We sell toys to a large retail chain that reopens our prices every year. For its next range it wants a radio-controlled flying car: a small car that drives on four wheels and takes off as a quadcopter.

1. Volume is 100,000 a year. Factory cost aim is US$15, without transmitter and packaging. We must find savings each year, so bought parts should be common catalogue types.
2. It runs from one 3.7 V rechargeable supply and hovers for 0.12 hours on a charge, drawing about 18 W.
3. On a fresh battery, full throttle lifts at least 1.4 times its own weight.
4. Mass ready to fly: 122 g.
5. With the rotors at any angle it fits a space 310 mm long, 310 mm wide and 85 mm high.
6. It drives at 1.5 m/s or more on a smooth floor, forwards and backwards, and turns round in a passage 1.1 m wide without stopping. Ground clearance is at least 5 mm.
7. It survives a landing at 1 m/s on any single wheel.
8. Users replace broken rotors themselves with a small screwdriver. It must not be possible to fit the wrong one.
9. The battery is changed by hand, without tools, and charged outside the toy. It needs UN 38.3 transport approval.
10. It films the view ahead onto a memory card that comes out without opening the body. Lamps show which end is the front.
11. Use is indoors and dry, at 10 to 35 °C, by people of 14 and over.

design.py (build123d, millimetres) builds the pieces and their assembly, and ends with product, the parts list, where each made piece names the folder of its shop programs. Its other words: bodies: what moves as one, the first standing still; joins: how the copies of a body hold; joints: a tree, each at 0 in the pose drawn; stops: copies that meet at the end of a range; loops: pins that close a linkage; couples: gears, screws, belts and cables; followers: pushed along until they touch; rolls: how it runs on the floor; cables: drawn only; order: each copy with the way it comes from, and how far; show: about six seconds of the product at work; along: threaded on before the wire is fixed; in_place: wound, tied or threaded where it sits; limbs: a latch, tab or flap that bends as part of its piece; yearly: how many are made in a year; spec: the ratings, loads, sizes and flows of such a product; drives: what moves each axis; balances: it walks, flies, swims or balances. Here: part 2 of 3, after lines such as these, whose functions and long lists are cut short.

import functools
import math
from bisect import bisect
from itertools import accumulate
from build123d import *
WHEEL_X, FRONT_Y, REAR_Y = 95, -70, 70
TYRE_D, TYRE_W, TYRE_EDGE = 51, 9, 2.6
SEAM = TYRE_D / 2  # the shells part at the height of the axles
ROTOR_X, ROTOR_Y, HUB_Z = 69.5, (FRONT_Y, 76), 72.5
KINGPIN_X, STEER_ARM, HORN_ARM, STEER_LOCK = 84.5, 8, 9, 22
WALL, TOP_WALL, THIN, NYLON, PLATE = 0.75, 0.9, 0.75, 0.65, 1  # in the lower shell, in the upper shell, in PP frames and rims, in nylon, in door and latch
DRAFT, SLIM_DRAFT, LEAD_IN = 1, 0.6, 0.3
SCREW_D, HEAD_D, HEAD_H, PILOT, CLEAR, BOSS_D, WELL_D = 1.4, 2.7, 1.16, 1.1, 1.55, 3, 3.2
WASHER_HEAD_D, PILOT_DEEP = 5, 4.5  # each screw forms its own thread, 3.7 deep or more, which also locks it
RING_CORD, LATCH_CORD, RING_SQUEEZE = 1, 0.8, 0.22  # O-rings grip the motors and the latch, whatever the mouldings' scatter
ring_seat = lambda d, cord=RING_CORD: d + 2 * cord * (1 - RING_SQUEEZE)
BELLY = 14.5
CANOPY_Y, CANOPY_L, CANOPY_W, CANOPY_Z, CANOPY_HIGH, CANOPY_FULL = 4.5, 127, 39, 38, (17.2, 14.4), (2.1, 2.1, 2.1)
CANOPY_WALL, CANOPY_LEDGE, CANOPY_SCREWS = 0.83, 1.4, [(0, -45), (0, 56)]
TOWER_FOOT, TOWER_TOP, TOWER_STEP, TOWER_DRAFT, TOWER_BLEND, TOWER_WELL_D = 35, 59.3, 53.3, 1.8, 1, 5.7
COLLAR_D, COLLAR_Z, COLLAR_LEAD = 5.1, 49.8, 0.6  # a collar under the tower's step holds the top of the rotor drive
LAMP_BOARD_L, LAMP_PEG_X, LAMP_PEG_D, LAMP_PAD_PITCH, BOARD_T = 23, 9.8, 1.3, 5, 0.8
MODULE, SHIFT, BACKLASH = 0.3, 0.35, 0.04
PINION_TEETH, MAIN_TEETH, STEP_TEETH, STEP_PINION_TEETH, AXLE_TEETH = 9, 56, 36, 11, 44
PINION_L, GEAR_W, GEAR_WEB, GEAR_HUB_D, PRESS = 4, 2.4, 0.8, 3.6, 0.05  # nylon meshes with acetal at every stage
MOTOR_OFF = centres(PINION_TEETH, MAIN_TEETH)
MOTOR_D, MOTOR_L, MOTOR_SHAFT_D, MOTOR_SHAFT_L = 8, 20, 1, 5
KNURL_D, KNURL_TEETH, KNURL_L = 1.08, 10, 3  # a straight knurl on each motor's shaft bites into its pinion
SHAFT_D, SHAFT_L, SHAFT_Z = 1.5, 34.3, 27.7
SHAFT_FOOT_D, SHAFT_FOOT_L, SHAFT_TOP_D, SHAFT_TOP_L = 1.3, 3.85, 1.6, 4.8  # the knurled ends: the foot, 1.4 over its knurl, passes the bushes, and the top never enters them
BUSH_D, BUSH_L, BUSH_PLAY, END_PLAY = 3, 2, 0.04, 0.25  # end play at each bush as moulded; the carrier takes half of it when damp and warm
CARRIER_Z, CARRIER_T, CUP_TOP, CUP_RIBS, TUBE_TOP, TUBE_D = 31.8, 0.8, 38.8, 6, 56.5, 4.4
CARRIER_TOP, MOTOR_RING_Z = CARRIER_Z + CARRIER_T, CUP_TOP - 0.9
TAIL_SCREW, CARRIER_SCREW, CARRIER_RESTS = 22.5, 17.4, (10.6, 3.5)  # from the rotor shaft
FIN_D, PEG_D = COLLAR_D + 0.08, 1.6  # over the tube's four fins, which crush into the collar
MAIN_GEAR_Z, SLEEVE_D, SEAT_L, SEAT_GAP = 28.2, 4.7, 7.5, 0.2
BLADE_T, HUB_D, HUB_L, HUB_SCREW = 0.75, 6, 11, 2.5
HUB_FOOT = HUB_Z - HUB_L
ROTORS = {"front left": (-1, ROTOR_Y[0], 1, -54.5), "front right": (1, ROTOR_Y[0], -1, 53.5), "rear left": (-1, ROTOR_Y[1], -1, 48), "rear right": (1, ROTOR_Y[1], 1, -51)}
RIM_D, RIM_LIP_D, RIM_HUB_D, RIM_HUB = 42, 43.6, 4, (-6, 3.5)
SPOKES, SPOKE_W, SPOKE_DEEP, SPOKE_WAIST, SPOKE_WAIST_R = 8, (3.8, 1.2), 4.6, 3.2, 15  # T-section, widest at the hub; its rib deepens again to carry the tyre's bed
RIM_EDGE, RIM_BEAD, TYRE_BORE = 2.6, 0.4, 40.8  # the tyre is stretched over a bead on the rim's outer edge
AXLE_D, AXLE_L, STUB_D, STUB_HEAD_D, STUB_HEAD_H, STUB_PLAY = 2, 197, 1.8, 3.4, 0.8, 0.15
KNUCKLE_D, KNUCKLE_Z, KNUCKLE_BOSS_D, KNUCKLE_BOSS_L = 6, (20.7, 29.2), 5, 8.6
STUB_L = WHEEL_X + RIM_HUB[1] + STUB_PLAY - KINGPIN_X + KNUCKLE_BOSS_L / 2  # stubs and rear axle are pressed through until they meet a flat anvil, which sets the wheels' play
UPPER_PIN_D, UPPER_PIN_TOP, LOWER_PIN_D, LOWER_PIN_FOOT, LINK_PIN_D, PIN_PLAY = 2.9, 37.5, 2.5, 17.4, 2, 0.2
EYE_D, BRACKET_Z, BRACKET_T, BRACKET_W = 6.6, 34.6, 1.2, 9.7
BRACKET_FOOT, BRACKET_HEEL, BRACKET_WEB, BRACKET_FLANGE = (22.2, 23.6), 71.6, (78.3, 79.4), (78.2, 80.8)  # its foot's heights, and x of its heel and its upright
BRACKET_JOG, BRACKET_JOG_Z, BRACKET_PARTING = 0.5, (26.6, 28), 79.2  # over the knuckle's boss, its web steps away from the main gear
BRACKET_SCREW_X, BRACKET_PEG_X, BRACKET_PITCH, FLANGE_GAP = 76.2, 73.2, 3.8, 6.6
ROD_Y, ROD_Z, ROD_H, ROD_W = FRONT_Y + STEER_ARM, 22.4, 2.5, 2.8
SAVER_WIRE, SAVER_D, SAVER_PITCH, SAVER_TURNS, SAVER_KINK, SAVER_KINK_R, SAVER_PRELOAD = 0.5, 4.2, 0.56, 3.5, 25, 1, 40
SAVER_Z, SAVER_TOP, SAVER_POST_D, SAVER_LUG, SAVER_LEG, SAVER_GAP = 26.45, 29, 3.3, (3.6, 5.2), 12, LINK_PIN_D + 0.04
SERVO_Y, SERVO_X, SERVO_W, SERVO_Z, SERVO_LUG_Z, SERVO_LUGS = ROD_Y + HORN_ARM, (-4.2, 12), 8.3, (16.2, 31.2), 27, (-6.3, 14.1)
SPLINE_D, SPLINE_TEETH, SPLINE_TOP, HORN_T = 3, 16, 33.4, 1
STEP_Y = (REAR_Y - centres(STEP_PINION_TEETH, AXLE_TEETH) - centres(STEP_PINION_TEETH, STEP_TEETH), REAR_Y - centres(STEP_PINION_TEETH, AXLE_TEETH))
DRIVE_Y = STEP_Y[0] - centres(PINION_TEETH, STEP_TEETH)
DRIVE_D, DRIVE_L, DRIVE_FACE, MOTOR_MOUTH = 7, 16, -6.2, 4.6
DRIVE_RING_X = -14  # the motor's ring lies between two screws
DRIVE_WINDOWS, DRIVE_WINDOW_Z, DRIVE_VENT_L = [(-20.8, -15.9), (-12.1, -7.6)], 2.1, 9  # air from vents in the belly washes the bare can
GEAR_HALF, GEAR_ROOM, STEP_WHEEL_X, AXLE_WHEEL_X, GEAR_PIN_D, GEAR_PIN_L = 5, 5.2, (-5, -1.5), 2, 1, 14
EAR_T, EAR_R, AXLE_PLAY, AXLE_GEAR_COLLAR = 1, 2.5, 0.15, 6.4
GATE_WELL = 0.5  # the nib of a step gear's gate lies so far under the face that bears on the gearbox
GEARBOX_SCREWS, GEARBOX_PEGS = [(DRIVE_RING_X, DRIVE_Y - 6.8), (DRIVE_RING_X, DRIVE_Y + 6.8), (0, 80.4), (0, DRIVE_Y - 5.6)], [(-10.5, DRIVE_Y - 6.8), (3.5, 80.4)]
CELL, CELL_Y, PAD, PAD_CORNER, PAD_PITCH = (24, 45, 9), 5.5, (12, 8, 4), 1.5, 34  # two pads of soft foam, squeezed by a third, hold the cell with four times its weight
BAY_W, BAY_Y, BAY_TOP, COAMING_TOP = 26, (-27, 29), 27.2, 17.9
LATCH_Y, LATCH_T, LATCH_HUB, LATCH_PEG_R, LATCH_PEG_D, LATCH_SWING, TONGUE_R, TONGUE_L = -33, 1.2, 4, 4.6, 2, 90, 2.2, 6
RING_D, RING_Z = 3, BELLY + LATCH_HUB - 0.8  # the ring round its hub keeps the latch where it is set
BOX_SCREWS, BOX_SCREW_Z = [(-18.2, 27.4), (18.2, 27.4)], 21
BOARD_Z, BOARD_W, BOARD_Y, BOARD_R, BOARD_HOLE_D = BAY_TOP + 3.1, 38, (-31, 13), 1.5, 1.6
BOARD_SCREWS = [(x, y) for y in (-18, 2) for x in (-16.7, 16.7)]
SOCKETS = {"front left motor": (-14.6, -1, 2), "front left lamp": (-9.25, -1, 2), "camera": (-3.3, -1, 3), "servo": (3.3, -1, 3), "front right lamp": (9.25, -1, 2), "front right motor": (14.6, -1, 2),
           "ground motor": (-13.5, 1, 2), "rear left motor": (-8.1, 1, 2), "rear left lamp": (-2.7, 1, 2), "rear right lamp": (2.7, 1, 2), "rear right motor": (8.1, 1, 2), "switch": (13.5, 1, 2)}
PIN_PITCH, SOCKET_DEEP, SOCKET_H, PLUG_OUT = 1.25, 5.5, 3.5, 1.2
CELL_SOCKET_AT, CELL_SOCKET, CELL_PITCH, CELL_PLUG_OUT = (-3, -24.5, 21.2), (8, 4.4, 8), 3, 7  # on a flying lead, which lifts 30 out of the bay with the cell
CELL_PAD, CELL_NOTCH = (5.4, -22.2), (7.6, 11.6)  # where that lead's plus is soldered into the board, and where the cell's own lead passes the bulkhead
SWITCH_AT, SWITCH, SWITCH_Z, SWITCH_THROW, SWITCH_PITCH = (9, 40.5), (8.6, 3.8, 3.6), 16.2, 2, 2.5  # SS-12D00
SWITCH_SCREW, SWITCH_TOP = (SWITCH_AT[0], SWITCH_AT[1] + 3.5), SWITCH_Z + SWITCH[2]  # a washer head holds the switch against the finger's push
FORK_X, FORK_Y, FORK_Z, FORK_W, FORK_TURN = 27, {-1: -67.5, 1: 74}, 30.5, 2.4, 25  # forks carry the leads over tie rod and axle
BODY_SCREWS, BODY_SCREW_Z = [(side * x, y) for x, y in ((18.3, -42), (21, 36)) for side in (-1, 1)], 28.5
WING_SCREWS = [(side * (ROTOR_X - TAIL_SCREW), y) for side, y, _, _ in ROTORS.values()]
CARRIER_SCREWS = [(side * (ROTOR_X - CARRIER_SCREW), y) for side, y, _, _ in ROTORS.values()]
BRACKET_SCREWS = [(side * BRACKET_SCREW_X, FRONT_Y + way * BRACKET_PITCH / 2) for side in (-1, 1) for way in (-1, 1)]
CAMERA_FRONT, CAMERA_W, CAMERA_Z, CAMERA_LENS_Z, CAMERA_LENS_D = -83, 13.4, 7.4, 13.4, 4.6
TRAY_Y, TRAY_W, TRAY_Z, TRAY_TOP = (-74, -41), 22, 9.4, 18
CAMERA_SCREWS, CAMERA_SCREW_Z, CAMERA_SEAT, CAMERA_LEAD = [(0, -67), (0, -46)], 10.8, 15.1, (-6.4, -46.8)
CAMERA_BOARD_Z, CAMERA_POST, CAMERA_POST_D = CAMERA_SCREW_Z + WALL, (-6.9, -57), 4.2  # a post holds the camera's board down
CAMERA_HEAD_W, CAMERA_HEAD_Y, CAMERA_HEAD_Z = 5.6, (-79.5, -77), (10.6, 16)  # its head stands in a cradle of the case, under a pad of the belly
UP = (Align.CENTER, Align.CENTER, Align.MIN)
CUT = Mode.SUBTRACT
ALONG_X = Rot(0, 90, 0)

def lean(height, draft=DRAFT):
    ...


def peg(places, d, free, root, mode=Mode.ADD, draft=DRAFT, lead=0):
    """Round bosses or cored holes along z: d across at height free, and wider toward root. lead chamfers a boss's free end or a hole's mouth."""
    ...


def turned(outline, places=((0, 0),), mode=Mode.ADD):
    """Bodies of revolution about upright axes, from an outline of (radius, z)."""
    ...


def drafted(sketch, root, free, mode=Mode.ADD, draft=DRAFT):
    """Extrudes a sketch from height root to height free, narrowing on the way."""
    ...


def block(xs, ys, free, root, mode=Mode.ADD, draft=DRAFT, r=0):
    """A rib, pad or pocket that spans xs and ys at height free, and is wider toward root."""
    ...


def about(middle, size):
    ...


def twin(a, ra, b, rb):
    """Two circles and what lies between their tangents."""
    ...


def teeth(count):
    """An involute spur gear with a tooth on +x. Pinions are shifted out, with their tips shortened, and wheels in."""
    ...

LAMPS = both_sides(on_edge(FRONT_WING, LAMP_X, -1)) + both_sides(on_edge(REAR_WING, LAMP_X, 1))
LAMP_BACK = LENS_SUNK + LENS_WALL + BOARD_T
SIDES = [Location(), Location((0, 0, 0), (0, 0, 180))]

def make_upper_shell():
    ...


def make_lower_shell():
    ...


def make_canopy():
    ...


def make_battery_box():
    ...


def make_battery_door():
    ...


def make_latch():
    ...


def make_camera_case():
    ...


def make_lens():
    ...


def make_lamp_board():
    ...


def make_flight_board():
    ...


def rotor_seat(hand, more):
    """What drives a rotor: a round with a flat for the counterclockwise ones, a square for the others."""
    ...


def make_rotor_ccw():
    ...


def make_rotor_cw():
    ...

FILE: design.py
def sleeve_of_hand(hand):
    foot = TUBE_TOP + END_PLAY - HUB_FOOT
    with BuildPart() as sleeve:
        peg([(0, 0)], SLEEVE_D - 0.1, foot, -SEAT_GAP, draft=SLIM_DRAFT)  # the screw clamps the rotor on the seat's end, clear of this shoulder
        drafted(rotor_seat(hand, 0.07), -SEAT_GAP, SEAT_L, draft=SLIM_DRAFT)
        chamfer(sleeve.edges().group_by(Axis.Z)[-1], 0.2)
        peg([(0, 0)], SHAFT_TOP_D - PRESS, SHAFT_Z + SHAFT_L - HUB_FOOT, foot, CUT, 0, 0.2)  # the shaft bottoms here and in the gear, which sets the end play
        peg([(0, 0)], PILOT, 1.9, SEAT_L, CUT, 0, 0.15)
    return sleeve.part


def make_rotor_sleeve():
    return sleeve_of_hand(1)


def make_clockwise_sleeve():
    return sleeve_of_hand(-1)


def make_motor_carrier():
    motor, wall, tail, seat, cup = (-MOTOR_OFF, 0), NYLON, -TAIL_SCREW - 2.6, CARRIER_TOP + 2.8, ring_seat(MOTOR_D)
    ribs = WELL_D / 2 + WALL + 0.1
    with BuildSketch() as centring, Locations(motor), PolarLocations(cup / 2 - 0.4, CUP_RIBS):
        Rectangle(1.2, wall + 0.1)
    with BuildPart() as fins:
        for spans in ((about(0, 2 * FIN_D), about(0, wall)), (about(0, wall), about(0, 2 * FIN_D))):
            block(*spans, TOWER_STEP, CARRIER_TOP, draft=SLIM_DRAFT)
        turned([(0, CARRIER_TOP), (FIN_D / 2 + 0.3, CARRIER_TOP), (FIN_D / 2, COLLAR_Z), (FIN_D / 2, TOWER_STEP - 0.9), (TUBE_D / 2 - 0.1, TOWER_STEP), (0, TOWER_STEP)], mode=Mode.INTERSECT)
    with BuildPart() as carrier:
        with BuildSketch() as plan:
            add(twin(motor, cup / 2 + wall + 0.15, (0, 0), FIN_D / 2 + 0.4))
            with Locations(((tail - MOTOR_OFF) / 2, 0)):
                Rectangle(-tail - MOTOR_OFF, 2 * (ribs + wall) + 0.2)
        drafted(plan.sketch, CARRIER_Z, CARRIER_TOP, draft=0)
        for side in (-1, 1):
            block((tail + 0.1, -MOTOR_OFF - 2.5), (side * ribs, side * (ribs + wall)), CARRIER_TOP + 3.2, CARRIER_TOP, draft=SLIM_DRAFT)
            block(about(-TAIL_SCREW, 5.2), (side * ribs, side * (ribs + wall)), CARRIER_Z - 1.2, CARRIER_Z, draft=0)
        peg([motor], cup + 2 * wall, CUP_TOP, CARRIER_TOP, draft=SLIM_DRAFT)
        peg([(0, 0)], TUBE_D, TUBE_TOP, CARRIER_TOP, draft=SLIM_DRAFT, lead=0.15)
        block((-MOTOR_OFF + MOTOR_D / 2 + 0.3, -TUBE_D / 2 + 0.3), about(0, wall), CUP_TOP, CARRIER_TOP, draft=SLIM_DRAFT)
        add(fins.part)
        peg([(-CARRIER_SCREW, 0)], BOSS_D + 0.1 + 2 * wall, CARRIER_Z - 1, CARRIER_Z)  # a ring that finds the post of its screw
        peg([(-CARRIER_SCREW, 0)], BOSS_D + 0.1, CARRIER_Z, CARRIER_Z - 1, CUT, lead=0.2)
        # The cup's ribs centre the motor; the ring that lies on them holds it against turning and lifting
        peg([motor], cup - 2 * lean(MOTOR_RING_Z - CARRIER_TOP, SLIM_DRAFT), CARRIER_TOP, CUP_TOP, CUT, SLIM_DRAFT, 0.15)
        drafted(centring.sketch, CARRIER_TOP, MOTOR_RING_Z - RING_CORD / 2, draft=SLIM_DRAFT)
        peg([motor], MOTOR_D - PRESS, CARRIER_TOP, seat, CUT, 0)
        peg([motor], MOTOR_D - PRESS, seat, CUP_TOP, CUT)
        # Each bush stops on a shoulder; the gear and the sleeve keep it in
        peg([(0, 0)], SHAFT_D + 0.5, TUBE_TOP, CARRIER_Z, CUT, SLIM_DRAFT)
        peg([(0, 0)], BUSH_D - PRESS, CARRIER_Z + BUSH_L, CARRIER_Z, CUT, 0, 0.15)
        peg([(0, 0)], BUSH_D - PRESS, TUBE_TOP - BUSH_L, TUBE_TOP, CUT, 0, 0.15)
        for x, d in ((-MOTOR_OFF, MODULE * (PINION_TEETH + 2) + 0.7), (-CARRIER_SCREW, CLEAR), (-TAIL_SCREW, CLEAR)):
            peg([(x, 0)], d, CARRIER_Z, CARRIER_TOP, CUT, 0)
    return carrier.part


def make_main_gear():
    rim = MODULE * MAIN_TEETH / 2 - 1.2
    with BuildPart() as gear:
        extrude(teeth(MAIN_TEETH), amount=GEAR_W)
        peg([(0, 0)], 2 * rim, GEAR_WEB, GEAR_W, CUT)
        with PolarLocations(4.5, 4):
            Hole(2)
        peg([(0, 0)], GEAR_HUB_D, CARRIER_Z - END_PLAY - MAIN_GEAR_Z, 0, draft=0)
        peg([(0, 0)], GEAR_HUB_D - 0.6, SHAFT_Z - GEAR_WEB - MAIN_GEAR_Z, 0, draft=0)
        peg([(0, 0)], SHAFT_FOOT_D - PRESS, SHAFT_Z - MAIN_GEAR_Z, CARRIER_Z - END_PLAY - MAIN_GEAR_Z, CUT, 0, 0.2)
    return gear.part


def make_pinion():
    with BuildPart() as pinion:
        extrude(teeth(PINION_TEETH), amount=PINION_L)
        peg([(0, 0)], MOTOR_SHAFT_D - 0.01, 0, PINION_L, CUT, 0, 0.15)
    return pinion.part


def rod(d, length, lead=0.2):
    with BuildPart() as wire:
        Cylinder(d / 2, length, align=UP)
        chamfer(wire.edges().filter_by(GeomType.CIRCLE), lead)
    return wire.part


def shaft_outline(journal):
    """The rotor shaft with its middle at that diameter."""
    foot, top, neck = SHAFT_FOOT_D / 2, SHAFT_TOP_D / 2, SHAFT_L - SHAFT_TOP_L
    return [(0, 0), (foot - 0.2, 0), (foot, 0.2), (foot, SHAFT_FOOT_L), (journal / 2, SHAFT_FOOT_L + journal - SHAFT_FOOT_D), (journal / 2, neck - 0.2), (top, neck), (top, SHAFT_L - 0.2), (top - 0.2, SHAFT_L), (0, SHAFT_L)]


def make_rotor_shaft():  # hardened, ground between its knurled ends
    with BuildPart() as shaft:
        turned(shaft_outline(SHAFT_D))
    return shaft.part


# ---------------------------------------------------------------- wheels and steering
def make_rim():
    half, outer, inner, slant = TYRE_W / 2, RIM_D / 2, RIM_D / 2 - THIN, lean(TYRE_W, SLIM_DRAFT)
    reach, (root, tip), foot = inner + THIN / 2, SPOKE_W, RIM_EDGE - SPOKE_DEEP
    with BuildSketch() as faces, PolarLocations(0, SPOKES):
        Polygon((0, -root / 2), (reach, -tip / 2), (reach, tip / 2), (0, root / 2), align=None)
    with BuildSketch() as ribs, PolarLocations(reach / 2, SPOKES):
        Rectangle(reach, THIN + lean(SPOKE_DEEP, SLIM_DRAFT))
    with BuildPart() as rim:
        drafted(ribs.sketch, RIM_EDGE, foot, draft=SLIM_DRAFT)
        turned([(RIM_HUB_D / 2 + 1, foot), (SPOKE_WAIST_R, RIM_EDGE - SPOKE_WAIST), (inner - 0.5, foot)], mode=CUT)
        drafted(faces.sketch, RIM_EDGE, RIM_EDGE - THIN, draft=0)
        turned([(inner + slant, -half - THIN), (RIM_LIP_D / 2, -half - THIN), (RIM_LIP_D / 2, -half), (outer + slant, -half),
                (outer, RIM_EDGE - 1), (outer + RIM_BEAD, RIM_EDGE - 0.7), (outer, RIM_EDGE), (inner, RIM_EDGE)])
        peg([(0, 0)], RIM_HUB_D, RIM_HUB[0], RIM_HUB[1], draft=SLIM_DRAFT)
        peg([(0, 0)], AXLE_D - PRESS, RIM_HUB[1], RIM_HUB[0], CUT, 0, LEAD_IN)
    return rim.part


def make_tyre():
    with BuildPart() as tyre:
        with BuildSketch(Plane.XZ) as tread:
            with Locations((TYRE_BORE / 2, 0)):
                Rectangle((TYRE_D - TYRE_BORE) / 2, TYRE_W, align=(Align.MIN, Align.CENTER))
            fillet(tread.vertices().group_by(Axis.X)[-1], TYRE_EDGE)
        revolve(axis=Axis.Z)
    return tyre.part


def make_rear_axle():  # hardened, and knurled for its gear and wheels
    return rod(AXLE_D, AXLE_L, LEAD_IN)


def make_stub_axle():  # hardened, and knurled at its tip
    with BuildPart() as pin:
        turned([(0, -STUB_L), (STUB_D / 2 - 0.2, -STUB_L), (STUB_D / 2, 0.2 - STUB_L), (STUB_D / 2, 0), (STUB_HEAD_D / 2, 0), (STUB_HEAD_D / 2, STUB_HEAD_H - 0.3), (STUB_HEAD_D / 2 - 0.3, STUB_HEAD_H), (0, STUB_HEAD_H)])
    return pin.part


def make_knuckle():
    low, high = (z - SEAM for z in KNUCKLE_Z)
    with BuildPart() as knuckle:
        peg([(0, 0)], KNUCKLE_D, low, high, draft=0, lead=0.6)
        peg([(0, 0)], UPPER_PIN_D, UPPER_PIN_TOP - SEAM, high, draft=0, lead=0.5)
        peg([(0, 0)], LOWER_PIN_D, LOWER_PIN_FOOT - SEAM, low, draft=0, lead=LEAD_IN)
        peg([side * ALONG_X for side in SIDES], KNUCKLE_BOSS_D, KNUCKLE_BOSS_L / 2, 0, lead=0.2)
        drafted(twin((0, 0), 2.5, (0, STEER_ARM), 1.6), low + 0.2, ROD_Z - SEAM - 0.1, draft=0)  # steering arm, broad at its root for a crash against the lock
        peg([(0, STEER_ARM)], LINK_PIN_D, -0.3, low + 1, draft=0, lead=LEAD_IN)
        peg([side * ALONG_X for side in SIDES], STUB_D - PRESS, 0, KNUCKLE_BOSS_L / 2, CUT, 0, 0.2)
    return knuckle.part


def make_kingpin_bracket():
    """It takes a front wheel's load from the eye down an upright of H-section, between main gear and knuckle, to a foot that is screwed to the lower shell.
    Its top bears on the upper shell, upward and inward."""
    heel, screw, dowel, middle, web_in, web_out, flange_in, flange_out = (x - KINGPIN_X for x in (BRACKET_HEEL, BRACKET_SCREW_X, BRACKET_PEG_X, BRACKET_PARTING, *BRACKET_WEB, *BRACKET_FLANGE))
    (sole, instep), (low, high), top, under = BRACKET_FOOT, BRACKET_JOG_Z, BRACKET_Z + BRACKET_T, KNUCKLE_Z[1] + PIN_PLAY
    wide, between_flanges = about(0, BRACKET_W - 0.3), about(0, FLANGE_GAP)
    web = lambda x, start, end: [(x - lean(low - start, SLIM_DRAFT), start), (x, low), (x + BRACKET_JOG, high), (x + BRACKET_JOG + lean(end - high, SLIM_DRAFT), end)]
    with BuildPart() as inboard:
        block((heel - 1, middle), between_flanges, instep, top, draft=SLIM_DRAFT)
        with BuildSketch(Plane.XZ):
            Polygon((heel - 1, instep), *web(web_in, instep, top), (heel - 1, top), align=None)
        extrude(amount=BRACKET_W, both=True, mode=Mode.INTERSECT)
    with BuildPart() as outboard:
        block((middle, -EYE_D / 2 + 0.9), between_flanges, BRACKET_Z, sole, draft=SLIM_DRAFT)
        with BuildSketch(Plane.XZ):
            Polygon((0, sole), (0, top), *web(web_out, sole, top)[::-1], align=None)
        extrude(amount=BRACKET_W, both=True, mode=Mode.INTERSECT)
    with BuildPart() as foot:
        block((heel + 0.15, middle), wide, top, sole, draft=SLIM_DRAFT)
        add(inboard.part, mode=CUT)
        with BuildSketch(Plane.XZ):
            Polygon((heel - 1, instep), (heel + 0.5, instep), (flange_in, low), (flange_in + 0.1, top), (heel - 1, top), align=None)
        extrude(amount=BRACKET_W, both=True, mode=CUT)
        split(bisect_by=Plane.YZ.offset(middle), keep=Keep.BOTTOM)
    with BuildPart() as bracket:
        drafted(twin((flange_out - 1, 0), BRACKET_W / 2 - 0.05, (0, 0), EYE_D / 2), top, under, draft=SLIM_DRAFT)
        block((middle, flange_out), wide, sole + 0.5, top, draft=SLIM_DRAFT)
        split(bisect_by=Plane.YZ.offset(middle))
        add(outboard.part, mode=CUT)
        peg([(0, 0)], EYE_D - 0.4, under, BRACKET_Z)
        add(foot.part)
        peg([(0, 0)], UPPER_PIN_D + PIN_PLAY - 0.05, top, under, CUT, SLIM_DRAFT, LEAD_IN)
        for x, d in ((screw, CLEAR), (dowel, PEG_D + 0.05)):
            peg([(x, y) for y in about(0, BRACKET_PITCH)], d, instep, sole, CUT, 0, 0.15)
    return bracket.part


def make_tie_rod():
    eye, ends, post, seat = LINK_PIN_D / 2 + PIN_PLAY / 2, [(-KINGPIN_X, 0), (KINGPIN_X, 0)], (0, -STEER_ARM), SAVER_Z - SAVER_WIRE / 2 - 0.05
    with BuildPart() as link:
        Box(2 * KINGPIN_X, ROD_W, THIN, align=UP)
        Box(2 * KINGPIN_X, THIN, ROD_H, align=UP)
        peg(ends, 2 * (eye + 1), ROD_H, 0, draft=0)
        peg(ends, 2 * eye, ROD_H, 0, CUT, 0, 0.2)
        # The servo saver's arm, its post with a cross of ribs to seat the spring, and the lug that centres it
        drafted(twin(post, SAVER_D / 2 + SAVER_WIRE, (0, -1), 2.3), 0, PLATE, draft=0)
        block(about(0, PLATE), (post[1], 0), ROD_H, 0, draft=0)
        for xs, ys in ((about(0, SAVER_D + SAVER_WIRE), about(post[1], THIN)), (about(0, THIN), about(post[1], SAVER_D + SAVER_WIRE))):
            block(xs, ys, seat - ROD_Z, 0)
        peg([post], SAVER_POST_D, SAVER_TOP - ROD_Z, 0, draft=SLIM_DRAFT, lead=0.2)
        peg([post], PILOT - 0.05, SAVER_TOP - ROD_Z - PILOT_DEEP, SAVER_TOP - ROD_Z, CUT, SLIM_DRAFT, 0.15)
        lug = [post[1] + y for y in SAVER_LUG]
        block(about(0, SAVER_GAP), lug, seat - ROD_Z, 0, draft=SLIM_DRAFT)
        block(about(0, SAVER_GAP), lug, SAVER_TOP - ROD_Z + 0.2, seat - ROD_Z, draft=0)
        chamfer(link.edges().group_by(Axis.Z)[-1].filter_by(Axis.Y), LEAD_IN)
    return link.part


def saver_path():
    """The wire of the saver's spring: the length of a leg, the straight between its kink and the coil, and the degrees that the coil wraps."""
    kink, r, leg_x = math.radians(SAVER_KINK), SAVER_D / 2, (SAVER_GAP + SAVER_WIRE) / 2
    slant = (r * math.cos(kink) - leg_x - SAVER_KINK_R * (1 - math.cos(kink))) / math.sin(kink)
    return SAVER_LEG - (r + SAVER_KINK_R) * math.sin(kink) - slant * math.cos(kink), slant, 360 * SAVER_TURNS + 2 * SAVER_KINK


def make_saver_spring():
    leg, slant, wrap = saver_path()
    rise, r, leg_x = SAVER_PITCH * wrap / 360, SAVER_D / 2, (SAVER_GAP + SAVER_WIRE) / 2
    with BuildPart() as spring:
        turned([(r - SAVER_WIRE / 2, -SAVER_WIRE / 2), (r + SAVER_WIRE / 2, -SAVER_WIRE / 2), (r + SAVER_WIRE / 2, rise + SAVER_WIRE / 2), (r - SAVER_WIRE / 2, rise + SAVER_WIRE / 2)])
        for side, z in ((-1, 0.01), (1, rise - 0.01)):
            with BuildLine(Plane.XY.offset(z)) as path:
                straight = Line((side * leg_x, SAVER_LEG), (side * leg_x, SAVER_LEG - leg))
                kink = JernArc(straight @ 1, straight % 1, SAVER_KINK_R, side * SAVER_KINK)
                PolarLine(kink @ 1, slant - 0.3, direction=kink % 1)
            with BuildSketch(Plane.XZ.offset(-SAVER_LEG)), Locations((side * leg_x, z)):
                Circle(SAVER_WIRE / 2)
            sweep(path=path.line)
    return spring.part


def serration(d=SPLINE_D, count=SPLINE_TEETH, depth=0.25):
    """The teeth on the servo's output, or a straight knurl."""
    with BuildSketch() as plan:
        Polygon(*[Vector(d / 2 - depth * (k % 2), 0).rotate(Axis.Z, 180 * k / count) for k in range(2 * count)], align=None)
    return plan.sketch


def make_servo_horn():
    top, tip = SPLINE_TOP + HORN_T, (0, -HORN_ARM)
    with BuildPart() as horn:
        drafted(twin((0, 0), 2.5, tip, 1.8), SPLINE_TOP, top, draft=0)
        peg([(0, 0)], 5, SERVO_Z[1] + 0.3, SPLINE_TOP, draft=0)
        peg([tip], 2.8, SAVER_TOP + 0.8, SPLINE_TOP)
        peg([tip], LINK_PIN_D, ROD_Z + ROD_H + 0.2, SAVER_TOP + 0.8, draft=0, lead=LEAD_IN)
        drafted(serration(SPLINE_D + 0.04), SPLINE_TOP, SERVO_Z[1] + 0.3, CUT, 0)
        peg([(0, 0)], SPLINE_D - 0.6, SERVO_Z[1] + 0.8, SERVO_Z[1] + 0.3, CUT, 45)
        peg([(0, 0)], CLEAR, SPLINE_TOP, top, CUT, 0)
    return horn.part


# ---------------------------------------------------------------- ground drive
def step_gear(wheel):
    """A wheel and a pinion in one, as long as the gearbox is wide; the wheel starts at that height."""
    with BuildPart() as gear:
        extrude(teeth(STEP_TEETH).moved(Pos(0, 0, wheel)), amount=GEAR_W)
        extrude(teeth(STEP_PINION_TEETH).moved(Pos(0, 0, wheel + GEAR_W)), amount=GEAR_HALF - wheel - GEAR_W)
        if wheel > -GEAR_HALF:
            peg([(0, 0)], 2.4, -GEAR_HALF, wheel, draft=SLIM_DRAFT)
        turned([(2.4, wheel + 1), (4.2, wheel + 1), (4.25, wheel + GEAR_W), (2.35, wheel + GEAR_W)], mode=CUT)
        block((0, 2), about(0, 2.6), GATE_WELL - GEAR_HALF, -GEAR_HALF, CUT)
        Hole(GEAR_PIN_D / 2 + 0.05)
    return gear.part


def make_first_step_gear():
    return step_gear(STEP_WHEEL_X[0])


def make_second_step_gear():
    return step_gear(STEP_WHEEL_X[1])


def make_axle_gear():  # moulded on the axle's middle knurl
    with BuildPart() as gear:
        extrude(teeth(AXLE_TEETH).moved(Pos(0, 0, AXLE_WHEEL_X)), amount=GEAR_W)
        peg([(0, 0)], MODULE * AXLE_TEETH - 2.6, AXLE_WHEEL_X + GEAR_W - 1, AXLE_WHEEL_X, CUT)
        peg([(0, 0)], GEAR_HUB_D + 0.2, -GEAR_HALF, AXLE_WHEEL_X + GEAR_W - 1, draft=SLIM_DRAFT)
        peg([(0, 0)], AXLE_GEAR_COLLAR, GEAR_HALF, AXLE_WHEEL_X + GEAR_W)
        Hole(AXLE_D / 2)
    return gear.part


def gear_chamber(wall, way):
    """The room round the gears and the motor, and so much of a wall; over (way 1) or under the axes. The screws squeeze the motor's ring in its groove."""
    can, groove, half = DRIVE_D / 2 + 0.03 + wall, ring_seat(DRIVE_D) / 2 + wall, RING_CORD / 2 + 0.1 + 0.8 * wall
    room = lambda count: MODULE * (count + 2) / 2 + 0.4 + wall
    with BuildPart() as chamber:
        with BuildSketch(Plane.YZ):
            add([twin((REAR_Y, 0), room(AXLE_TEETH), (STEP_Y[0], 0), room(STEP_TEETH)), twin((STEP_Y[0], 0), room(STEP_TEETH) - 1, (DRIVE_Y, 0), 2.8 + wall)])
        extrude(amount=10, both=True)
        block(about(0, 2 * (GEAR_ROOM + wall - 0.1)), (0, 100), way * 9, 0, Mode.INTERSECT, SLIM_DRAFT)
        peg([Pos(0, DRIVE_Y, 0) * ALONG_X], 2 * can, DRIVE_FACE - DRIVE_L - 0.2 - wall, DRIVE_FACE + wall, draft=0)
        turned([(0, -half - 0.2), (can - 0.1, -half - 0.2), (groove, -half), (groove, half), (can - 0.1, half + 0.2), (0, half + 0.2)], [Pos(DRIVE_RING_X, DRIVE_Y, 0) * ALONG_X])
    return chamber.part


def motor_windows(way):
    """Windows in a half of the gearbox that leave the motor's can bare on both sides of its ring."""
    with BuildPart() as windows:
        for xs in DRIVE_WINDOWS:
            block(xs, about(DRIVE_Y, DRIVE_D + 2), way * DRIVE_WINDOW_Z, way * DRIVE_D)
    return windows.part


def gearbox_half(way):
    on = lambda y: Pos(0, y, 0) * ALONG_X
    with BuildPart() as half:
        add(gear_chamber(NYLON, way))
        peg([on(y) for y in STEP_Y], GEAR_PIN_D + 2 * THIN, -GEAR_PIN_L / 2 - THIN, GEAR_PIN_L / 2 + THIN, draft=0)
        peg([on(REAR_Y)], AXLE_D + 2 * THIN + 0.2, -GEAR_PIN_L / 2, GEAR_PIN_L / 2, draft=0)
        split(bisect_by=Plane.XY, keep=Keep.TOP if way > 0 else Keep.BOTTOM)
        with BuildSketch() as ears:
            add([twin(GEARBOX_SCREWS[0], EAR_R, GEARBOX_SCREWS[1], EAR_R), twin(GEARBOX_PEGS[0], EAR_R - 0.5, (GEARBOX_PEGS[0][0], DRIVE_Y), EAR_R - 0.5), twin(GEARBOX_SCREWS[2], EAR_R, GEARBOX_PEGS[1], EAR_R)])
            add(twin(GEARBOX_SCREWS[3], EAR_R, (0, DRIVE_Y), GEAR_HALF))
        drafted(ears.sketch, 0, way * EAR_T, draft=0)
        add(gear_chamber(0, way), mode=CUT)
        peg([on(y) for y in STEP_Y], GEAR_PIN_D, -GEAR_PIN_L / 2 - 0.1, GEAR_PIN_L / 2 + 0.1, CUT, 0)
        peg([on(REAR_Y)], AXLE_D + AXLE_PLAY, -GEAR_PIN_L, GEAR_PIN_L, CUT, 0)
        peg([on(DRIVE_Y)], MOTOR_MOUTH, DRIVE_FACE - DRIVE_L - 2, 0, CUT, 0)
        peg(GEARBOX_SCREWS, CLEAR, -EAR_T, EAR_T, CUT, 0)
        add(motor_windows(way), mode=CUT)
    return half.part


def make_gearbox_case():
    with BuildPart() as collars:
        peg(GEARBOX_SCREWS, 2 * EAR_R - 0.1, -EAR_T - 1, -EAR_T)
        peg(GEARBOX_SCREWS, BOSS_D + 0.2, -EAR_T, -EAR_T - 1, CUT, lead=0.2)
    with BuildPart() as case:
        add([gearbox_half(-1), collars.part])
        peg(GEARBOX_PEGS, PEG_D - 0.1, EAR_T + 0.3, 0, draft=0, lead=LEAD_IN)
    return case.part


def make_gearbox_cover():
    with BuildPart() as cover:
        add(gearbox_half(1))
        peg(GEARBOX_PEGS, PEG_D + 0.1, EAR_T, 0, CUT, 0, 0.2)
        block(about(0, 7), (STEP_Y[0] - 2, REAR_Y + 1), 4, 10, CUT, r=1)  # to grease the gears
    return cover.part


# ---------------------------------------------------------------- bought parts
def make_screw(length, washer=HEAD_D):
    with BuildPart() as screw:
        turned([(0, -length), (0.15, -length), (SCREW_D / 2, 1.1 - length), (SCREW_D / 2, 0), (washer / 2, 0), (washer / 2, 0.3), (HEAD_D / 2, 0.4), (HEAD_D / 2, 0.67), (0.95, HEAD_H), (0, HEAD_H)])
        with BuildSketch(Plane.XY.offset(HEAD_H)):
            Rectangle(1.5, 0.35)
            Rectangle(0.35, 1.5)
        extrude(amount=-0.6, mode=CUT)
    return screw.part


def make_motor_can(d, length):
    """A coreless motor: its shaft leaves the face at z = 0 downward."""
    with BuildPart() as can:
        peg([(0, 0)], d, 0, length, draft=0, lead=LEAD_IN)
        peg([(0, 0)], MOTOR_SHAFT_D + 0.04, 0, 2, CUT, 0)
        peg([(0, 0)], d - 1.3, 2, length - 4, CUT, 0)
        peg([(0, 0)], MOTOR_SHAFT_D + 0.04, length - 4, length - 2, CUT, 0)
    return can.part

def make_armature(d, length):
    with BuildPart() as armature:
        peg([(0, 0)], MOTOR_SHAFT_D, -MOTOR_SHAFT_L, length - 2.1, draft=0, lead=0.15)
        drafted(serration(KNURL_D, KNURL_TEETH, 0.08), 0.5 - MOTOR_SHAFT_L, 0.5 - MOTOR_SHAFT_L + KNURL_L, draft=0)
        peg([(0, 0)], d - 1.7, 2.1, length - 4.1, draft=0)
    return armature.part


def make_ring(d, cord=RING_CORD):
    with BuildPart() as ring:
        Torus((d + cord) / 2, cord / 2)
    return ring.part


def make_bush():
    with BuildPart() as bush:
        add(rod(BUSH_D, BUSH_L, 0.15))
        Hole((SHAFT_D + BUSH_PLAY) / 2)
    return bush.part


def make_servo_case():
    with BuildPart() as case:
        block(SERVO_X, about(0, SERVO_W), SERVO_Z[1], SERVO_Z[0], draft=0, r=0.8)
        block((SERVO_LUGS[0] - 1.7, SERVO_LUGS[1] + 1.7), about(0, 5), SERVO_LUG_Z + 1, SERVO_LUG_Z, draft=0, r=1)
        peg([(x, 0) for x in SERVO_LUGS], CLEAR, SERVO_LUG_Z, SERVO_LUG_Z + 1, CUT, 0)
        peg([(0, 0)], SPLINE_D + 0.06, SERVO_Z[1] - 1.5, SERVO_Z[1], CUT, 0)
        peg([(0, 0)], 6.6, SERVO_Z[1] - 4, SERVO_Z[1] - 1.5, CUT, 0)
    return case.part


def make_servo_output():
    with BuildPart() as output:
        peg([(0, 0)], SPLINE_D, SERVO_Z[1] + 0.2, SERVO_Z[1] - 2, draft=0)
        drafted(serration(), SERVO_Z[1] + 0.2, SPLINE_TOP, draft=0)
        peg([(0, 0)], 6.2, SERVO_Z[1] - 3.95, SERVO_Z[1] - 1.55, draft=0)
        peg([(0, 0)], PILOT, SPLINE_TOP - PILOT_DEEP, SPLINE_TOP, CUT, 0)
    return output.part


def make_camera_module():
    top = CAMERA_BOARD_Z + BOARD_T
    with BuildPart() as module:
        block(about(0, 19), (TRAY_Y[0] + 1.3, TRAY_Y[1] - 1.3), top, CAMERA_BOARD_Z, draft=0, r=1)
        block((-4, 9.5), about(-56.5, 11.8), top + 1.5, top, draft=0)  # card holder
        block(about(0, 5), (CAMERA_FRONT + 5, TRAY_Y[0] + 2), top, top - 0.3, draft=0)  # ribbon
        block(about(0, CAMERA_HEAD_W), CAMERA_HEAD_Y, *CAMERA_HEAD_Z, draft=0)
        peg([Pos(0, 0, CAMERA_LENS_Z) * Rot(90, 0, 0)], CAMERA_LENS_D, -CAMERA_FRONT - WALL - 0.1, -CAMERA_FRONT - 4, draft=0, lead=0.4)
        peg(CAMERA_SCREWS, BOSS_D + 0.3, CAMERA_BOARD_Z, top, CUT, 0)
    return module.part


def make_cell():
    with BuildPart() as cell:
        Box(*CELL, align=UP)
        fillet(cell.edges().filter_by(Axis.Y), 1.5)
    return cell.part


def make_cell_pad():
    with BuildPart() as pad:
        with BuildSketch():
            RectangleRounded(*PAD[:2], PAD_CORNER)
        extrude(amount=PAD[2])
    return pad.part


def plug_section(width, high, more=0):
    """A plug's outline, with the rib that keys it."""
    with BuildSketch() as plan:
        Rectangle(width - 1 + more, high - 1.2 + more)
        with Locations((0, high / 2 - 0.6)):
            Rectangle(1, 0.6)
    return plan.sketch


def make_socket(width, high, deep):
    """A keyed socket that opens toward +z at z = 0."""
    with BuildPart() as socket:
        Box(width, high, deep, align=(Align.CENTER, Align.CENTER, Align.MAX))
        drafted(plug_section(width, high), 0, -2.8, CUT, 0)
    return socket.part


def make_plug(width, high, out):
    with BuildPart() as plug:
        Box(width - 0.3, high - 0.4, out, align=UP)
        drafted(plug_section(width, high, 0.03), 0, -2.7, draft=0)
    return plug.part


def make_switch_body():
    with BuildPart() as body:
        Box(*SWITCH, align=UP)
        block(about(0, 4 + SWITCH_THROW), about(0, 2.6), 2, 0.4, CUT, 0)
        block(about(0, 1.6 + SWITCH_THROW), about(0, 1.6), 0.4, 0, CUT, 0)
        with Locations((0, 0, SWITCH[2])), GridLocations(SWITCH_PITCH, 0, 3, 1):
            Box(0.6, 0.4, 2, align=UP)
    return body.part


def make_switch_slider():
    with BuildPart() as slider:
        block(about(0, 4), about(0, 2.5), 1.95, 0.45, draft=0)
        block(about(0, 1.5), about(0, 1.5), -3, 0.45, draft=0)
    return slider.part


# ---------------------------------------------------------------- places
DOWN = Rot(180, 0, 0)
DRIVES = [Location((side * ROTOR_X, y, 0), (0, 0, 90 - 90 * side)) for side, y, _, _ in ROTORS.values()]
HUBS = [Location((side * ROTOR_X, y, 0), (0, 0, angle)) for side, y, _, angle in ROTORS.values()]
MOTORS = [drive * Pos(-MOTOR_OFF, 0, CARRIER_TOP) for drive in DRIVES]
WHEELS = [Pos(side * WHEEL_X, y, SEAM) * Rot(0, 90 * side, 0) for y in (FRONT_Y, REAR_Y) for side in (-1, 1)]
KINGPINS = [Location((side * KINGPIN_X, FRONT_Y, 0), (0, 0, 90 - 90 * side)) for side in (-1, 1)]
in_gearbox = lambda y, x=0: Pos(x, y, SEAM) * ALONG_X * Rot(0, 0, -90)
DRIVE_MOTOR = Pos(DRIVE_FACE, DRIVE_Y, SEAM) * Rot(0, -90, 0)
socket_width = lambda pins: 3 + PIN_PITCH * (pins - 1)
MOUTHS = {name: Plane((x, BOARD_Y[way > 0], BOARD_Z + BOARD_T + SOCKET_H / 2), x_dir=(-way, 0, 0), z_dir=(0, way, 0)).location for name, (x, way, _) in SOCKETS.items()}
with_pins = lambda pins: [MOUTHS[name] for name in SOCKETS if SOCKETS[name][2] == pins]
CELL_MOUTH = Plane(CELL_SOCKET_AT, x_dir=(0, 0, 1), z_dir=(1, 0, 0)).location
at_height = lambda places, z: [Pos(x, y, z) for x, y in places]


# ---------------------------------------------------------------- leads
WIRE_D, MOTOR_WIRE_D, CELL_WIRE_D = 0.7, 1, 1.8  # AWG 30; AWG 26 for the rotors; AWG 20 in silicone for the cell
BEND, LEAD_Z = 3.1, BOARD_Z + BOARD_T + SOCKET_H / 2  # a bend's radius, in diameters


def wire(colour, stations, d=WIRE_D):
    """One insulated wire through stations (point, direction); where no direction is given it follows its neighbours."""
    points = [Vector(p) for p, _ in stations]
    ways = [Vector(way) if way else (points[k + 1] - points[k]).normalized() + (points[k] - points[k - 1]).normalized() for k, (_, way) in enumerate(stations)]
    return {"d": d, "finish": colour + " plastic", "through": [["body", [round(v, 2) for v in p], [round(v, 3) for v in way.normalized()]] for p, way in zip(points, ways)]}


def lead(socket, colours, route, ends, d=WIRE_D):
    """The wires of one plug, side by side along a route; colours start at pin 1, and ends gives the last stations of each, from left to right as they leave the plug."""
    x, way, pins = SOCKETS[socket]
    start, wires = (x, BOARD_Y[way > 0] + way * PLUG_OUT, LEAD_Z), []
    for k, (colour, end) in enumerate(zip(colours[::-way], ends)):
        off, line = k - (pins - 1) / 2, [start, *route, end[0][0]]
        beside = [Vector(p) + Vector(c[1] - a[1], a[0] - c[0], 0).normalized() * (off * way * min(d + 0.35, PIN_PITCH)) for a, p, c in zip(line, line[1:], line[2:])]
        wires.append(wire(colour, [((x + off * PIN_PITCH, *start[1:]), (0, way, 0)), *((p, None) for p in beside), *end], d))
    return wires


def bend(start, way, toward, r, angle):
    """Stations round an arc that leaves start along way and turns toward another direction."""
    way, toward, turns = Vector(way), Vector(toward), [math.radians(a) for a in range(0, angle + 1, 45)]
    return [(tuple(Vector(start) + way * (r * math.sin(t)) + toward * (r - r * math.cos(t))), way * math.cos(t) + toward * math.sin(t)) for t in turns]


def motor_lead(name):
    """Along the beam, up the tower beside the motor, and over onto its end cap."""
    side, y, hand, _ = ROTORS[name]
    x, top, way, r = ROTOR_X - MOTOR_OFF - 6.1, CARRIER_TOP + MOTOR_L, SOCKETS[name + " motor"][1], BEND * MOTOR_WIRE_D
    route = [(14.2, -45, 33), (20.5, -61.5, 33)] if way < 0 else [(10.5, 42, 33.5), (20, 67.5, 33.2)]
    route = [(side * a, b, z) for a, b, z in (*route, (FORK_X, FORK_Y[way], FORK_Z + 1.6), (42, y - way * 3.4, 36.2))]
    over = lambda off: [*bend((side * (x + 0.3 - r), y + off - way * 2.5, 36.4), (side, 0, 0), (0, 0, 1), r, 90),
                        *bend((side * x, y + off, top + 0.8), (0, 0, 1), (side, 0, 0), r, 180), ((side * (x + 2 * r), y + off, top), (0, 0, -1))]
    return lead(name + " motor", ("white", "black") if hand > 0 else ("red", "blue"), route, [over(k * side * way * 0.65) for k in (1, -1)], MOTOR_WIRE_D)


def lamp_lead(name, lamp):
    side, way = ROTORS[name][0], SOCKETS[name + " lamp"][1]
    fork = (FORK_X, FORK_Y[way], FORK_Z + 0.5)
    route = [(11, -47, 32.8), (19, -63.5, 31.4), fork, (37, -74.5, 29)] if way < 0 else [(6.5, 42, 33), (18, 69.5, 31.4), fork, (37, 81, 29)]
    at = lambda x, back: (lamp * Pos(x, 0, -LAMP_BACK - back)).position
    ends = [[(at(k * way * LAMP_PAD_PITCH / 2, back), Plane(lamp).z_dir) for back in (1.5, 0)] for k in (1, -1)]
    return lead(name + " lamp", ("red", "black"), [(side * a, b, z) for a, b, z in route], [[(tuple(p), way) for p, way in end] for end in ends])


def cell_wires(colour, k):
    """One pole of the cell's lead, and of the flying lead from the board, whose slack lies in a loop over the latch."""
    (x, y, z), r, pad = CELL_SOCKET_AT, BEND * CELL_WIRE_D, CELL_PAD[0] + k * CELL_PITCH
    z, loop = z + CELL_PITCH * (0.5 - k), r + 1.4 * k
    own = bend((x + CELL_PLUG_OUT, y, z), (1, 0, 0), (0, 1, 0), r, 90) + [((x + CELL_PLUG_OUT + r, CELL_Y - CELL[1] / 2, z), (0, 1, 0))]
    flying = (bend((x - CELL_SOCKET[2], y, z), (-1, 0, 0), (0, -1, 0), loop, 180) + bend((pad - r, y - 2 * loop, BOARD_Z - r), (1, 0, 0), (0, 1, 0), r, 90)
              + bend((pad, CELL_PAD[1] - r, BOARD_Z - r), (0, 1, 0), (0, 0, 1), r, 90))
    return [wire(colour, stations, CELL_WIRE_D) for stations in (own, flying)]


def leads():
    back, switch_top, r = DRIVE_FACE - DRIVE_L, SWITCH_TOP + 2, BEND * WIRE_D + 0.3
    wires = [w for name, lamp in zip(ROTORS, LAMPS) for w in motor_lead(name) + lamp_lead(name, lamp)]
    wires += lead("ground motor", ("red", "black"), [(-13.5, 34, 32.5), (-15, 43, 32)], [[*bend((back - 0.2, DRIVE_Y + k, SEAM + 2 * r), (-1, 0, 0), (0, 0, -1), r, 180), ((back, DRIVE_Y + k, SEAM), (1, 0, 0))] for k in (-0.5, 0.5)])
    wires += lead("switch", ("yellow", "yellow"), [(12, 31, 31.5)], [[((SWITCH_AT[0] + k, SWITCH_AT[1], z), (0, 0, -1)) for z in (switch_top + 3, switch_top)] for k in (0, SWITCH_PITCH)])
    wires += lead("servo", ("white", "red", "brown"), [(4.6, -40.5, 27.6)], [[((6 + k, SERVO_Y + SERVO_W / 2 + out, 21.5), (0, -1, 0)) for out in (1, 0)] for k in (-0.8, 0, 0.8)])
    wires += lead("camera", ("yellow", "red", "black"), [(-4.8, -41.5, 29)], [[((CAMERA_LEAD[0] + k, CAMERA_LEAD[1], z), (0, 0, -1)) for z in (20, CAMERA_BOARD_Z + BOARD_T)] for k in (-0.8, 0, 0.8)])
    return wires + cell_wires("red", 0) + cell_wires("black", 1)


if __name__ == "__main__":
    ccw, cw, sleeve, cw_sleeve = make_rotor_ccw(), make_rotor_cw(), make_rotor_sleeve(), make_clockwise_sleeve()
    shaft, main_gear, pinion, carrier = make_rotor_shaft(), make_main_gear(), make_pinion(), make_motor_carrier()
    can, armature, bush, gear_pin = make_motor_can(MOTOR_D, MOTOR_L), make_armature(MOTOR_D, MOTOR_L), make_bush(), rod(GEAR_PIN_D, GEAR_PIN_L, 0.1)
    rim, tyre, knuckle, bracket, stub, lens, lamp_board = make_rim(), make_tyre(), make_knuckle(), make_kingpin_bracket(), make_stub_axle(), make_lens(), make_lamp_board()
    short, medium, long, washer_head = make_screw(5), make_screw(6), make_screw(8), make_screw(4, WASHER_HEAD_D)
    motor_ring, pad = make_ring(MOTOR_D), make_cell_pad()
    sockets = {pins: make_socket(socket_width(pins), SOCKET_H, SOCKET_DEEP) for pins in (2, 3)}
    plugs = {pins: make_plug(socket_width(pins), SOCKET_H, PLUG_OUT) for pins in (2, 3)}
    assembly = Compound(children=[
        Location() * make_lower_shell(),  # Lower shell-1
        Location() * make_upper_shell(),  # Upper shell-1
        Location() * make_canopy(),  # Canopy-1
        HUBS[0] * Pos(0, 0, HUB_Z) * ccw,  # Front left rotor-1
        HUBS[1] * Pos(0, 0, HUB_Z) * cw,  # Front right rotor-1
        HUBS[2] * Pos(0, 0, HUB_Z) * cw,  # Rear left rotor-1
        HUBS[3] * Pos(0, 0, HUB_Z) * ccw,  # Rear right rotor-1
        *[hub * Pos(0, 0, HUB_Z - HUB_SCREW) * medium for hub in HUBS],  # Rotor screw
        *[hub * Pos(0, 0, HUB_FOOT) * sleeve for hub in HUBS[::3]],  # Rotor sleeve
        *[hub * Pos(0, 0, HUB_FOOT) * cw_sleeve for hub in HUBS[1:3]],  # Clockwise sleeve
        *[drive * Pos(0, 0, SHAFT_Z) * shaft for drive in DRIVES],  # Rotor shaft
        *[drive * Pos(0, 0, MAIN_GEAR_Z) * main_gear for drive in DRIVES],  # Main gear
        *[drive * carrier for drive in DRIVES],  # Motor carrier
        *[place * short for place in at_height(CARRIER_SCREWS, CARRIER_TOP)],  # Carrier screw
        *[drive * Pos(0, 0, z) * bush for z in (CARRIER_Z, TUBE_TOP - BUSH_L) for drive in DRIVES],  # Bush
        *[motor * can for motor in MOTORS],  # Rotor motor
        *[motor * armature for motor in MOTORS],  # Rotor motor armature
        *[drive * Pos(-MOTOR_OFF, 0, MOTOR_RING_Z) * motor_ring for drive in DRIVES],  # Rotor motor ring
        *[motor * Pos(0, 0, -MOTOR_SHAFT_L) * Rot(0, 0, 180) * pinion for motor in MOTORS],  # Pinion
        in_gearbox(DRIVE_Y, DRIVE_FACE + MOTOR_SHAFT_L) * Rot(180, 0, 0) * pinion,  # Pinion-5
        *[wheel * rim for wheel in WHEELS],  # Rim
        *[wheel * tyre for wheel in WHEELS],  # Tyre
        *[wheel * Pos(0, 0, RIM_HUB[1] + STUB_PLAY) * stub for wheel in WHEELS[:2]],  # Stub axle
        *[Pos(side * KINGPIN_X, FRONT_Y, SEAM) * knuckle for side in (-1, 1)],  # Knuckle
        *[kingpin * bracket for kingpin in KINGPINS],  # Kingpin bracket
        *[place * medium for place in at_height(BRACKET_SCREWS, BRACKET_FOOT[1])],  # Bracket screw
        Pos(0, ROD_Y, ROD_Z) * make_tie_rod(),  # Tie rod-1
        Pos(0, FRONT_Y, SAVER_Z) * make_saver_spring(),  # Saver spring-1
        Pos(0, FRONT_Y, SAVER_TOP) * washer_head,  # Saver screw-1
        Pos(0, SERVO_Y, 0) * make_servo_case(),  # Servo-1
        Pos(0, SERVO_Y, 0) * make_servo_output(),  # Servo output-1
        Pos(0, SERVO_Y, 0) * make_servo_horn(),  # Servo horn-1
        Pos(0, SERVO_Y, SPLINE_TOP + HORN_T) * short,  # Horn screw-1
        *[Pos(x, SERVO_Y, SERVO_LUG_Z + 1) * short for x in SERVO_LUGS],  # Servo screw
        in_gearbox(REAR_Y, -AXLE_L / 2) * make_rear_axle(),  # Rear axle-1
        in_gearbox(REAR_Y) * make_axle_gear(),  # Axle gear-1
        in_gearbox(STEP_Y[0]) * make_first_step_gear(),  # First step gear-1
        in_gearbox(STEP_Y[1]) * make_second_step_gear(),  # Second step gear-1
        *[in_gearbox(y, -GEAR_PIN_L / 2) * gear_pin for y in STEP_Y],  # Gear pin
        DRIVE_MOTOR * make_motor_can(DRIVE_D, DRIVE_L),  # Ground motor-1
        DRIVE_MOTOR * make_armature(DRIVE_D, DRIVE_L),  # Ground motor armature-1
        in_gearbox(DRIVE_Y, DRIVE_RING_X) * make_ring(DRIVE_D),  # Ground motor ring-1
        Pos(0, 0, SEAM) * make_gearbox_case(),  # Gearbox case-1
        Pos(0, 0, SEAM) * make_gearbox_cover(),  # Gearbox cover-1
        *[place * medium for place in at_height(GEARBOX_SCREWS, SEAM + EAR_T)],  # Gearbox screw
        Location() * make_battery_box(),  # Battery box-1
        *[place * short for place in at_height(BOX_SCREWS, BOX_SCREW_Z + PLATE)],  # Box screw
        Location() * make_battery_door(),  # Battery door-1
        *[Pos(0, y, BELLY + PLATE) * pad for y in about(CELL_Y, PAD_PITCH)],  # Cell pad
        Pos(0, CELL_Y, BAY_TOP - CELL[2]) * make_cell(),  # Cell-1
        Pos(0, LATCH_Y, BELLY) * make_latch(),  # Latch-1
        Pos(0, LATCH_Y, RING_Z) * make_ring(RING_D, LATCH_CORD),  # Latch ring-1
        Pos(0, LATCH_Y, BELLY + LATCH_HUB) * washer_head,  # Latch screw-1
        Pos(0, 0, BOARD_Z) * make_flight_board(),  # Flight board-1
        *[place * long for place in at_height(BOARD_SCREWS, BOARD_Z + BOARD_T)],  # Board screw
        *[mouth * sockets[2] for mouth in with_pins(2)],  # Two-pin socket
        *[mouth * plugs[2] for mouth in with_pins(2)],  # Two-pin plug
        *[mouth * sockets[3] for mouth in with_pins(3)],  # Three-pin socket
        *[mouth * plugs[3] for mouth in with_pins(3)],  # Three-pin plug
        CELL_MOUTH * make_socket(*CELL_SOCKET),  # Cell socket-1
        CELL_MOUTH * make_plug(*CELL_SOCKET[:2], CELL_PLUG_OUT),  # Cell plug-1
        Pos(*SWITCH_AT, SWITCH_Z) * make_switch_body(),  # Switch-1
        Pos(SWITCH_AT[0] + SWITCH_THROW / 2, SWITCH_AT[1], SWITCH_Z) * make_switch_slider(),  # Switch slider-1
        Pos(*SWITCH_SCREW, SWITCH_TOP) * washer_head,  # Switch screw-1
        *[lamp * lens for lamp in LAMPS],  # Lens
        *[lamp * Pos(0, 0, -LAMP_BACK) * lamp_board for lamp in LAMPS[:2]],  # Red lamp board
        *[lamp * Pos(0, 0, -LAMP_BACK) * lamp_board for lamp in LAMPS[2:]],  # Green lamp board
        Location() * make_camera_case(),  # Camera case-1
        Location() * make_camera_module(),  # Camera-1
        *[place * DOWN * long for place in at_height(CAMERA_SCREWS, CAMERA_SCREW_Z)],  # Camera screw
        *[place * DOWN * medium for place in at_height(CANOPY_SCREWS, CANOPY_Z - TOP_WALL)],  # Canopy screw
        *[place * DOWN * medium for place in at_height(WING_SCREWS, CARRIER_Z - 1) + at_height(BODY_SCREWS, BODY_SCREW_Z)],  # Shell screw
    ])

# ---------------------------------------------------------------- the product
ABOVE, BELOW = [0, 0, 1], [0, 0, -1]
X_AXIS = [1, 0, 0]
ROTOR_RATIO, MOTOR_RATIO, STEP_RATIO, AXLE_RATIO = MAIN_TEETH / PINION_TEETH, STEP_TEETH / PINION_TEETH, STEP_TEETH / STEP_PINION_TEETH, AXLE_TEETH / STEP_PINION_TEETH
CORNERS = list(enumerate(ROTORS, 1))
SLEEVES = {1: "Rotor sleeve-1", 2: "Clockwise sleeve-1", 3: "Clockwise sleeve-2", 4: "Rotor sleeve-2"}
made = lambda folder, material, finish: {"folder": folder, "material": material, "finish": finish}
unit = lambda name, material, finish, grams: {"bought": name, "material": material, "finish": finish, "grams": grams}
copies = lambda name, count, first=1: [f"{name}-{k}" for k in range(first, first + count)]
put = lambda what, way=None, travel=40: {"put": [what] if isinstance(what, str) else what, **({"from": list(way), "travel": travel} if way else {})}
hinge = lambda name, at, axis, on="body", **more: {"name": name, "type": "hinge", "on": on, "moves": name, "at": list(at), "axis": axis, **more}
rotor_of = lambda name: name.capitalize() + " rotor-1"
# A motor stands shaft down and drives through one mesh, so its rotor turns, seen from above, as the motor does seen from its shaft
ROTOR_MOTOR = "coreless motor 8 x 20, 3.7 V 2 A, 55000 rpm, knurled shaft, with AWG 26 leads; in pairs, CW (red and blue) and CCW (white and black)"
GROUND_MOTOR = "coreless motor 7 x 16, 3.7 V 0.8 A, 48000 rpm, knurled shaft, with leads"
SERVO = "micro servo 2 g, 3.7 V, 20 mN m, splined output, with lead"
SLIDE_SWITCH = "slide switch SS-12D00, 0.5 A"
BOARD_SOCKETS = copies("Two-pin socket", 10) + copies("Three-pin socket", 2)
plugs_on = lambda way: [f"{word}-pin plug-{k}" for word, pins in (("Two", 2), ("Three", 3)) for k, edge in enumerate((e for _, e, n in SOCKETS.values() if n == pins), 1) if edge == way]


def rotor_drive(k):
    return [{"group": f"motor {k}", "steps": [put([f"Rotor motor-{k}", f"Rotor motor armature-{k}"]), put(f"Pinion-{k}", BELOW, 8)]},
            {"group": f"shaft {k}", "steps": [put(f"Rotor shaft-{k}"), put(SLEEVES[k], ABOVE, 10)]},
            {"group": f"drive {k}", "steps": [put(f"Motor carrier-{k}"), put(f"Bush-{k}", BELOW, 6), put(f"Bush-{k + 4}", ABOVE, 6), put(f"@shaft {k}", ABOVE), put(f"Main gear-{k}", BELOW, 8),
                                              put(f"Rotor motor ring-{k}", ABOVE, 6), put(f"@motor {k}", ABOVE, 45)]}]


def wheel(k):
    return {"group": f"wheel {k}", "steps": [put(f"Rim-{k}"), put(f"Tyre-{k}", ((-1) ** k, 0, 0), 14)]}


def front_wheel(k):
    out = ((-1) ** k, 0, 0)
    return {"group": f"front wheel {k}", "steps": [put(f"Knuckle-{k}"), put(f"@wheel {k}", out, 16), put(f"Stub axle-{k}", out, 22)]}


def lamp(k):
    board = f"Red lamp board-{k}" if k < 3 else f"Green lamp board-{k - 2}"
    return {"group": f"lamp {k}", "steps": [put(f"Lens-{k}"), put(board, -Plane(LAMPS[k - 1]).z_dir, 5)]}


product = {
    "name": "Flying car quadcopter toy",
    "yearly": 100000,
    "pieces": {
        "Lower shell": made("lower_shell", "PP", "black plastic"),
        "Upper shell": made("upper_shell", "ABS", "#a5101a paint"),
        "Canopy": made("canopy", "HIPS", "#9a9ca0 paint"),
        "Front left rotor": made("rotor_ccw", "PP", "white plastic"),
        "Front right rotor": made("rotor_cw", "PP", "white plastic"),
        "Rear left rotor": made("rotor_cw", "PP", "black plastic"),
        "Rear right rotor": made("rotor_ccw", "PP", "black plastic"),
        "Rotor sleeve": made("rotor_sleeve", "acetal (POM)", "white plastic"),
        "Clockwise sleeve": made("clockwise_sleeve", "acetal (POM)", "white plastic"),
        "Rotor shaft": made("rotor_shaft", "stainless steel 420", "stainless steel"),
        "Main gear": made("main_gear", "acetal (POM)", "white plastic"),
        "Pinion": made("pinion", "PA6", "white plastic"),
        "Motor carrier": made("motor_carrier", "PA6", "#d8d8d0 plastic"),
        "Rim": made("rim", "PP", "black plastic"),
        "Tyre": made("tyre", "foam", "black foam"),
        "Stub axle": made("stub_axle", "stainless steel 420", "stainless steel"),
        "Knuckle": made("knuckle", "acetal (POM)", "white plastic"),
        "Kingpin bracket": made("kingpin_bracket", "PC", "clear"),
        "Tie rod": made("tie_rod", "PP", "white plastic"),
        "Saver spring": made("saver_spring", "spring steel", "zinc steel"),
        "Servo horn": made("servo_horn", "acetal (POM)", "white plastic"),
        "Rear axle": made("rear_axle", "stainless steel 420", "stainless steel"),
        "Axle gear": made("axle_gear", "acetal (POM)", "white plastic"),
        "First step gear": made("first_step_gear", "acetal (POM)", "white plastic"),
        "Second step gear": made("second_step_gear", "PA6", "white plastic"),
        "Gearbox case": made("gearbox_case", "PA6", "grey plastic"),
        "Gearbox cover": made("gearbox_cover", "PA6", "grey plastic"),
        "Battery box": made("battery_box", "PP", "black plastic"),
        "Battery door": made("battery_door", "ABS", "black plastic"),
        "Cell pad": made("cell_pad", "foam", "black foam"),
        "Latch": made("latch", "ABS", "black plastic"),
        "Camera case": made("camera_case", "PP", "black plastic"),
        "Lens": made("lens", "PC", "clear"),
        "Flight board": made("flight_board", "FR4", "green"),
        "Red lamp board": made("red_lamp_board", "FR4", "red"),
        "Green lamp board": made("green_lamp_board", "FR4", "green"),
        "Rotor motor": unit(ROTOR_MOTOR, "steel", "nickel", 3.6),
        "Rotor motor armature": unit(ROTOR_MOTOR, "steel", "steel", 0.7),
        "Ground motor": unit(GROUND_MOTOR, "steel", "nickel", 2.3),
        "Ground motor armature": unit(GROUND_MOTOR, "steel", "steel", 0.5),
        "Servo": unit(SERVO, "ABS", "blue plastic", 1.9),
        "Servo output": unit(SERVO, "acetal (POM)", "white plastic", 0.1),
        "Camera": unit("camera module 0.3 MP with card holder and lead, 3.7 V 0.15 A", "FR4", "black plastic", 2.2),
        "Cell": unit("lithium polymer cell 3.7 V 750 mAh 25C, 45 x 24 x 9, with protection circuit, thermistor and AWG 20 lead", "aluminium", "aluminium", 18.8),
        "Switch": unit(SLIDE_SWITCH, "steel", "nickel", 0.25),
        "Switch slider": unit(SLIDE_SWITCH, "acetal (POM)", "black plastic", 0.03),
        "Two-pin socket": unit("PicoBlade header 53048-0210, 1.25 mm, 2.5 A", "PA6", "white plastic", 0.06),
        "Two-pin plug": unit("PicoBlade plug 51021-0200, 1.25 mm, 2.5 A with AWG 26", "PA6", "white plastic", 0.04),
        "Three-pin socket": unit("PicoBlade header 53048-0310, 1.25 mm, 2 A", "PA6", "white plastic", 0.08),
        "Three-pin plug": unit("PicoBlade plug 51021-0300, 1.25 mm, 2 A", "PA6", "white plastic", 0.05),
        "Cell socket": unit("battery socket BT3.0, keyed, 15 A, on an AWG 20 flying lead", "PA6", "white plastic", 0.4),
        "Cell plug": unit("battery plug BT3.0, keyed, 15 A", "PA6", "white plastic", 0.4),
        "Bush": unit("sintered bronze bush 1.5 x 3 x 2, oiled", "sintered bronze", "bronze", 0.07),
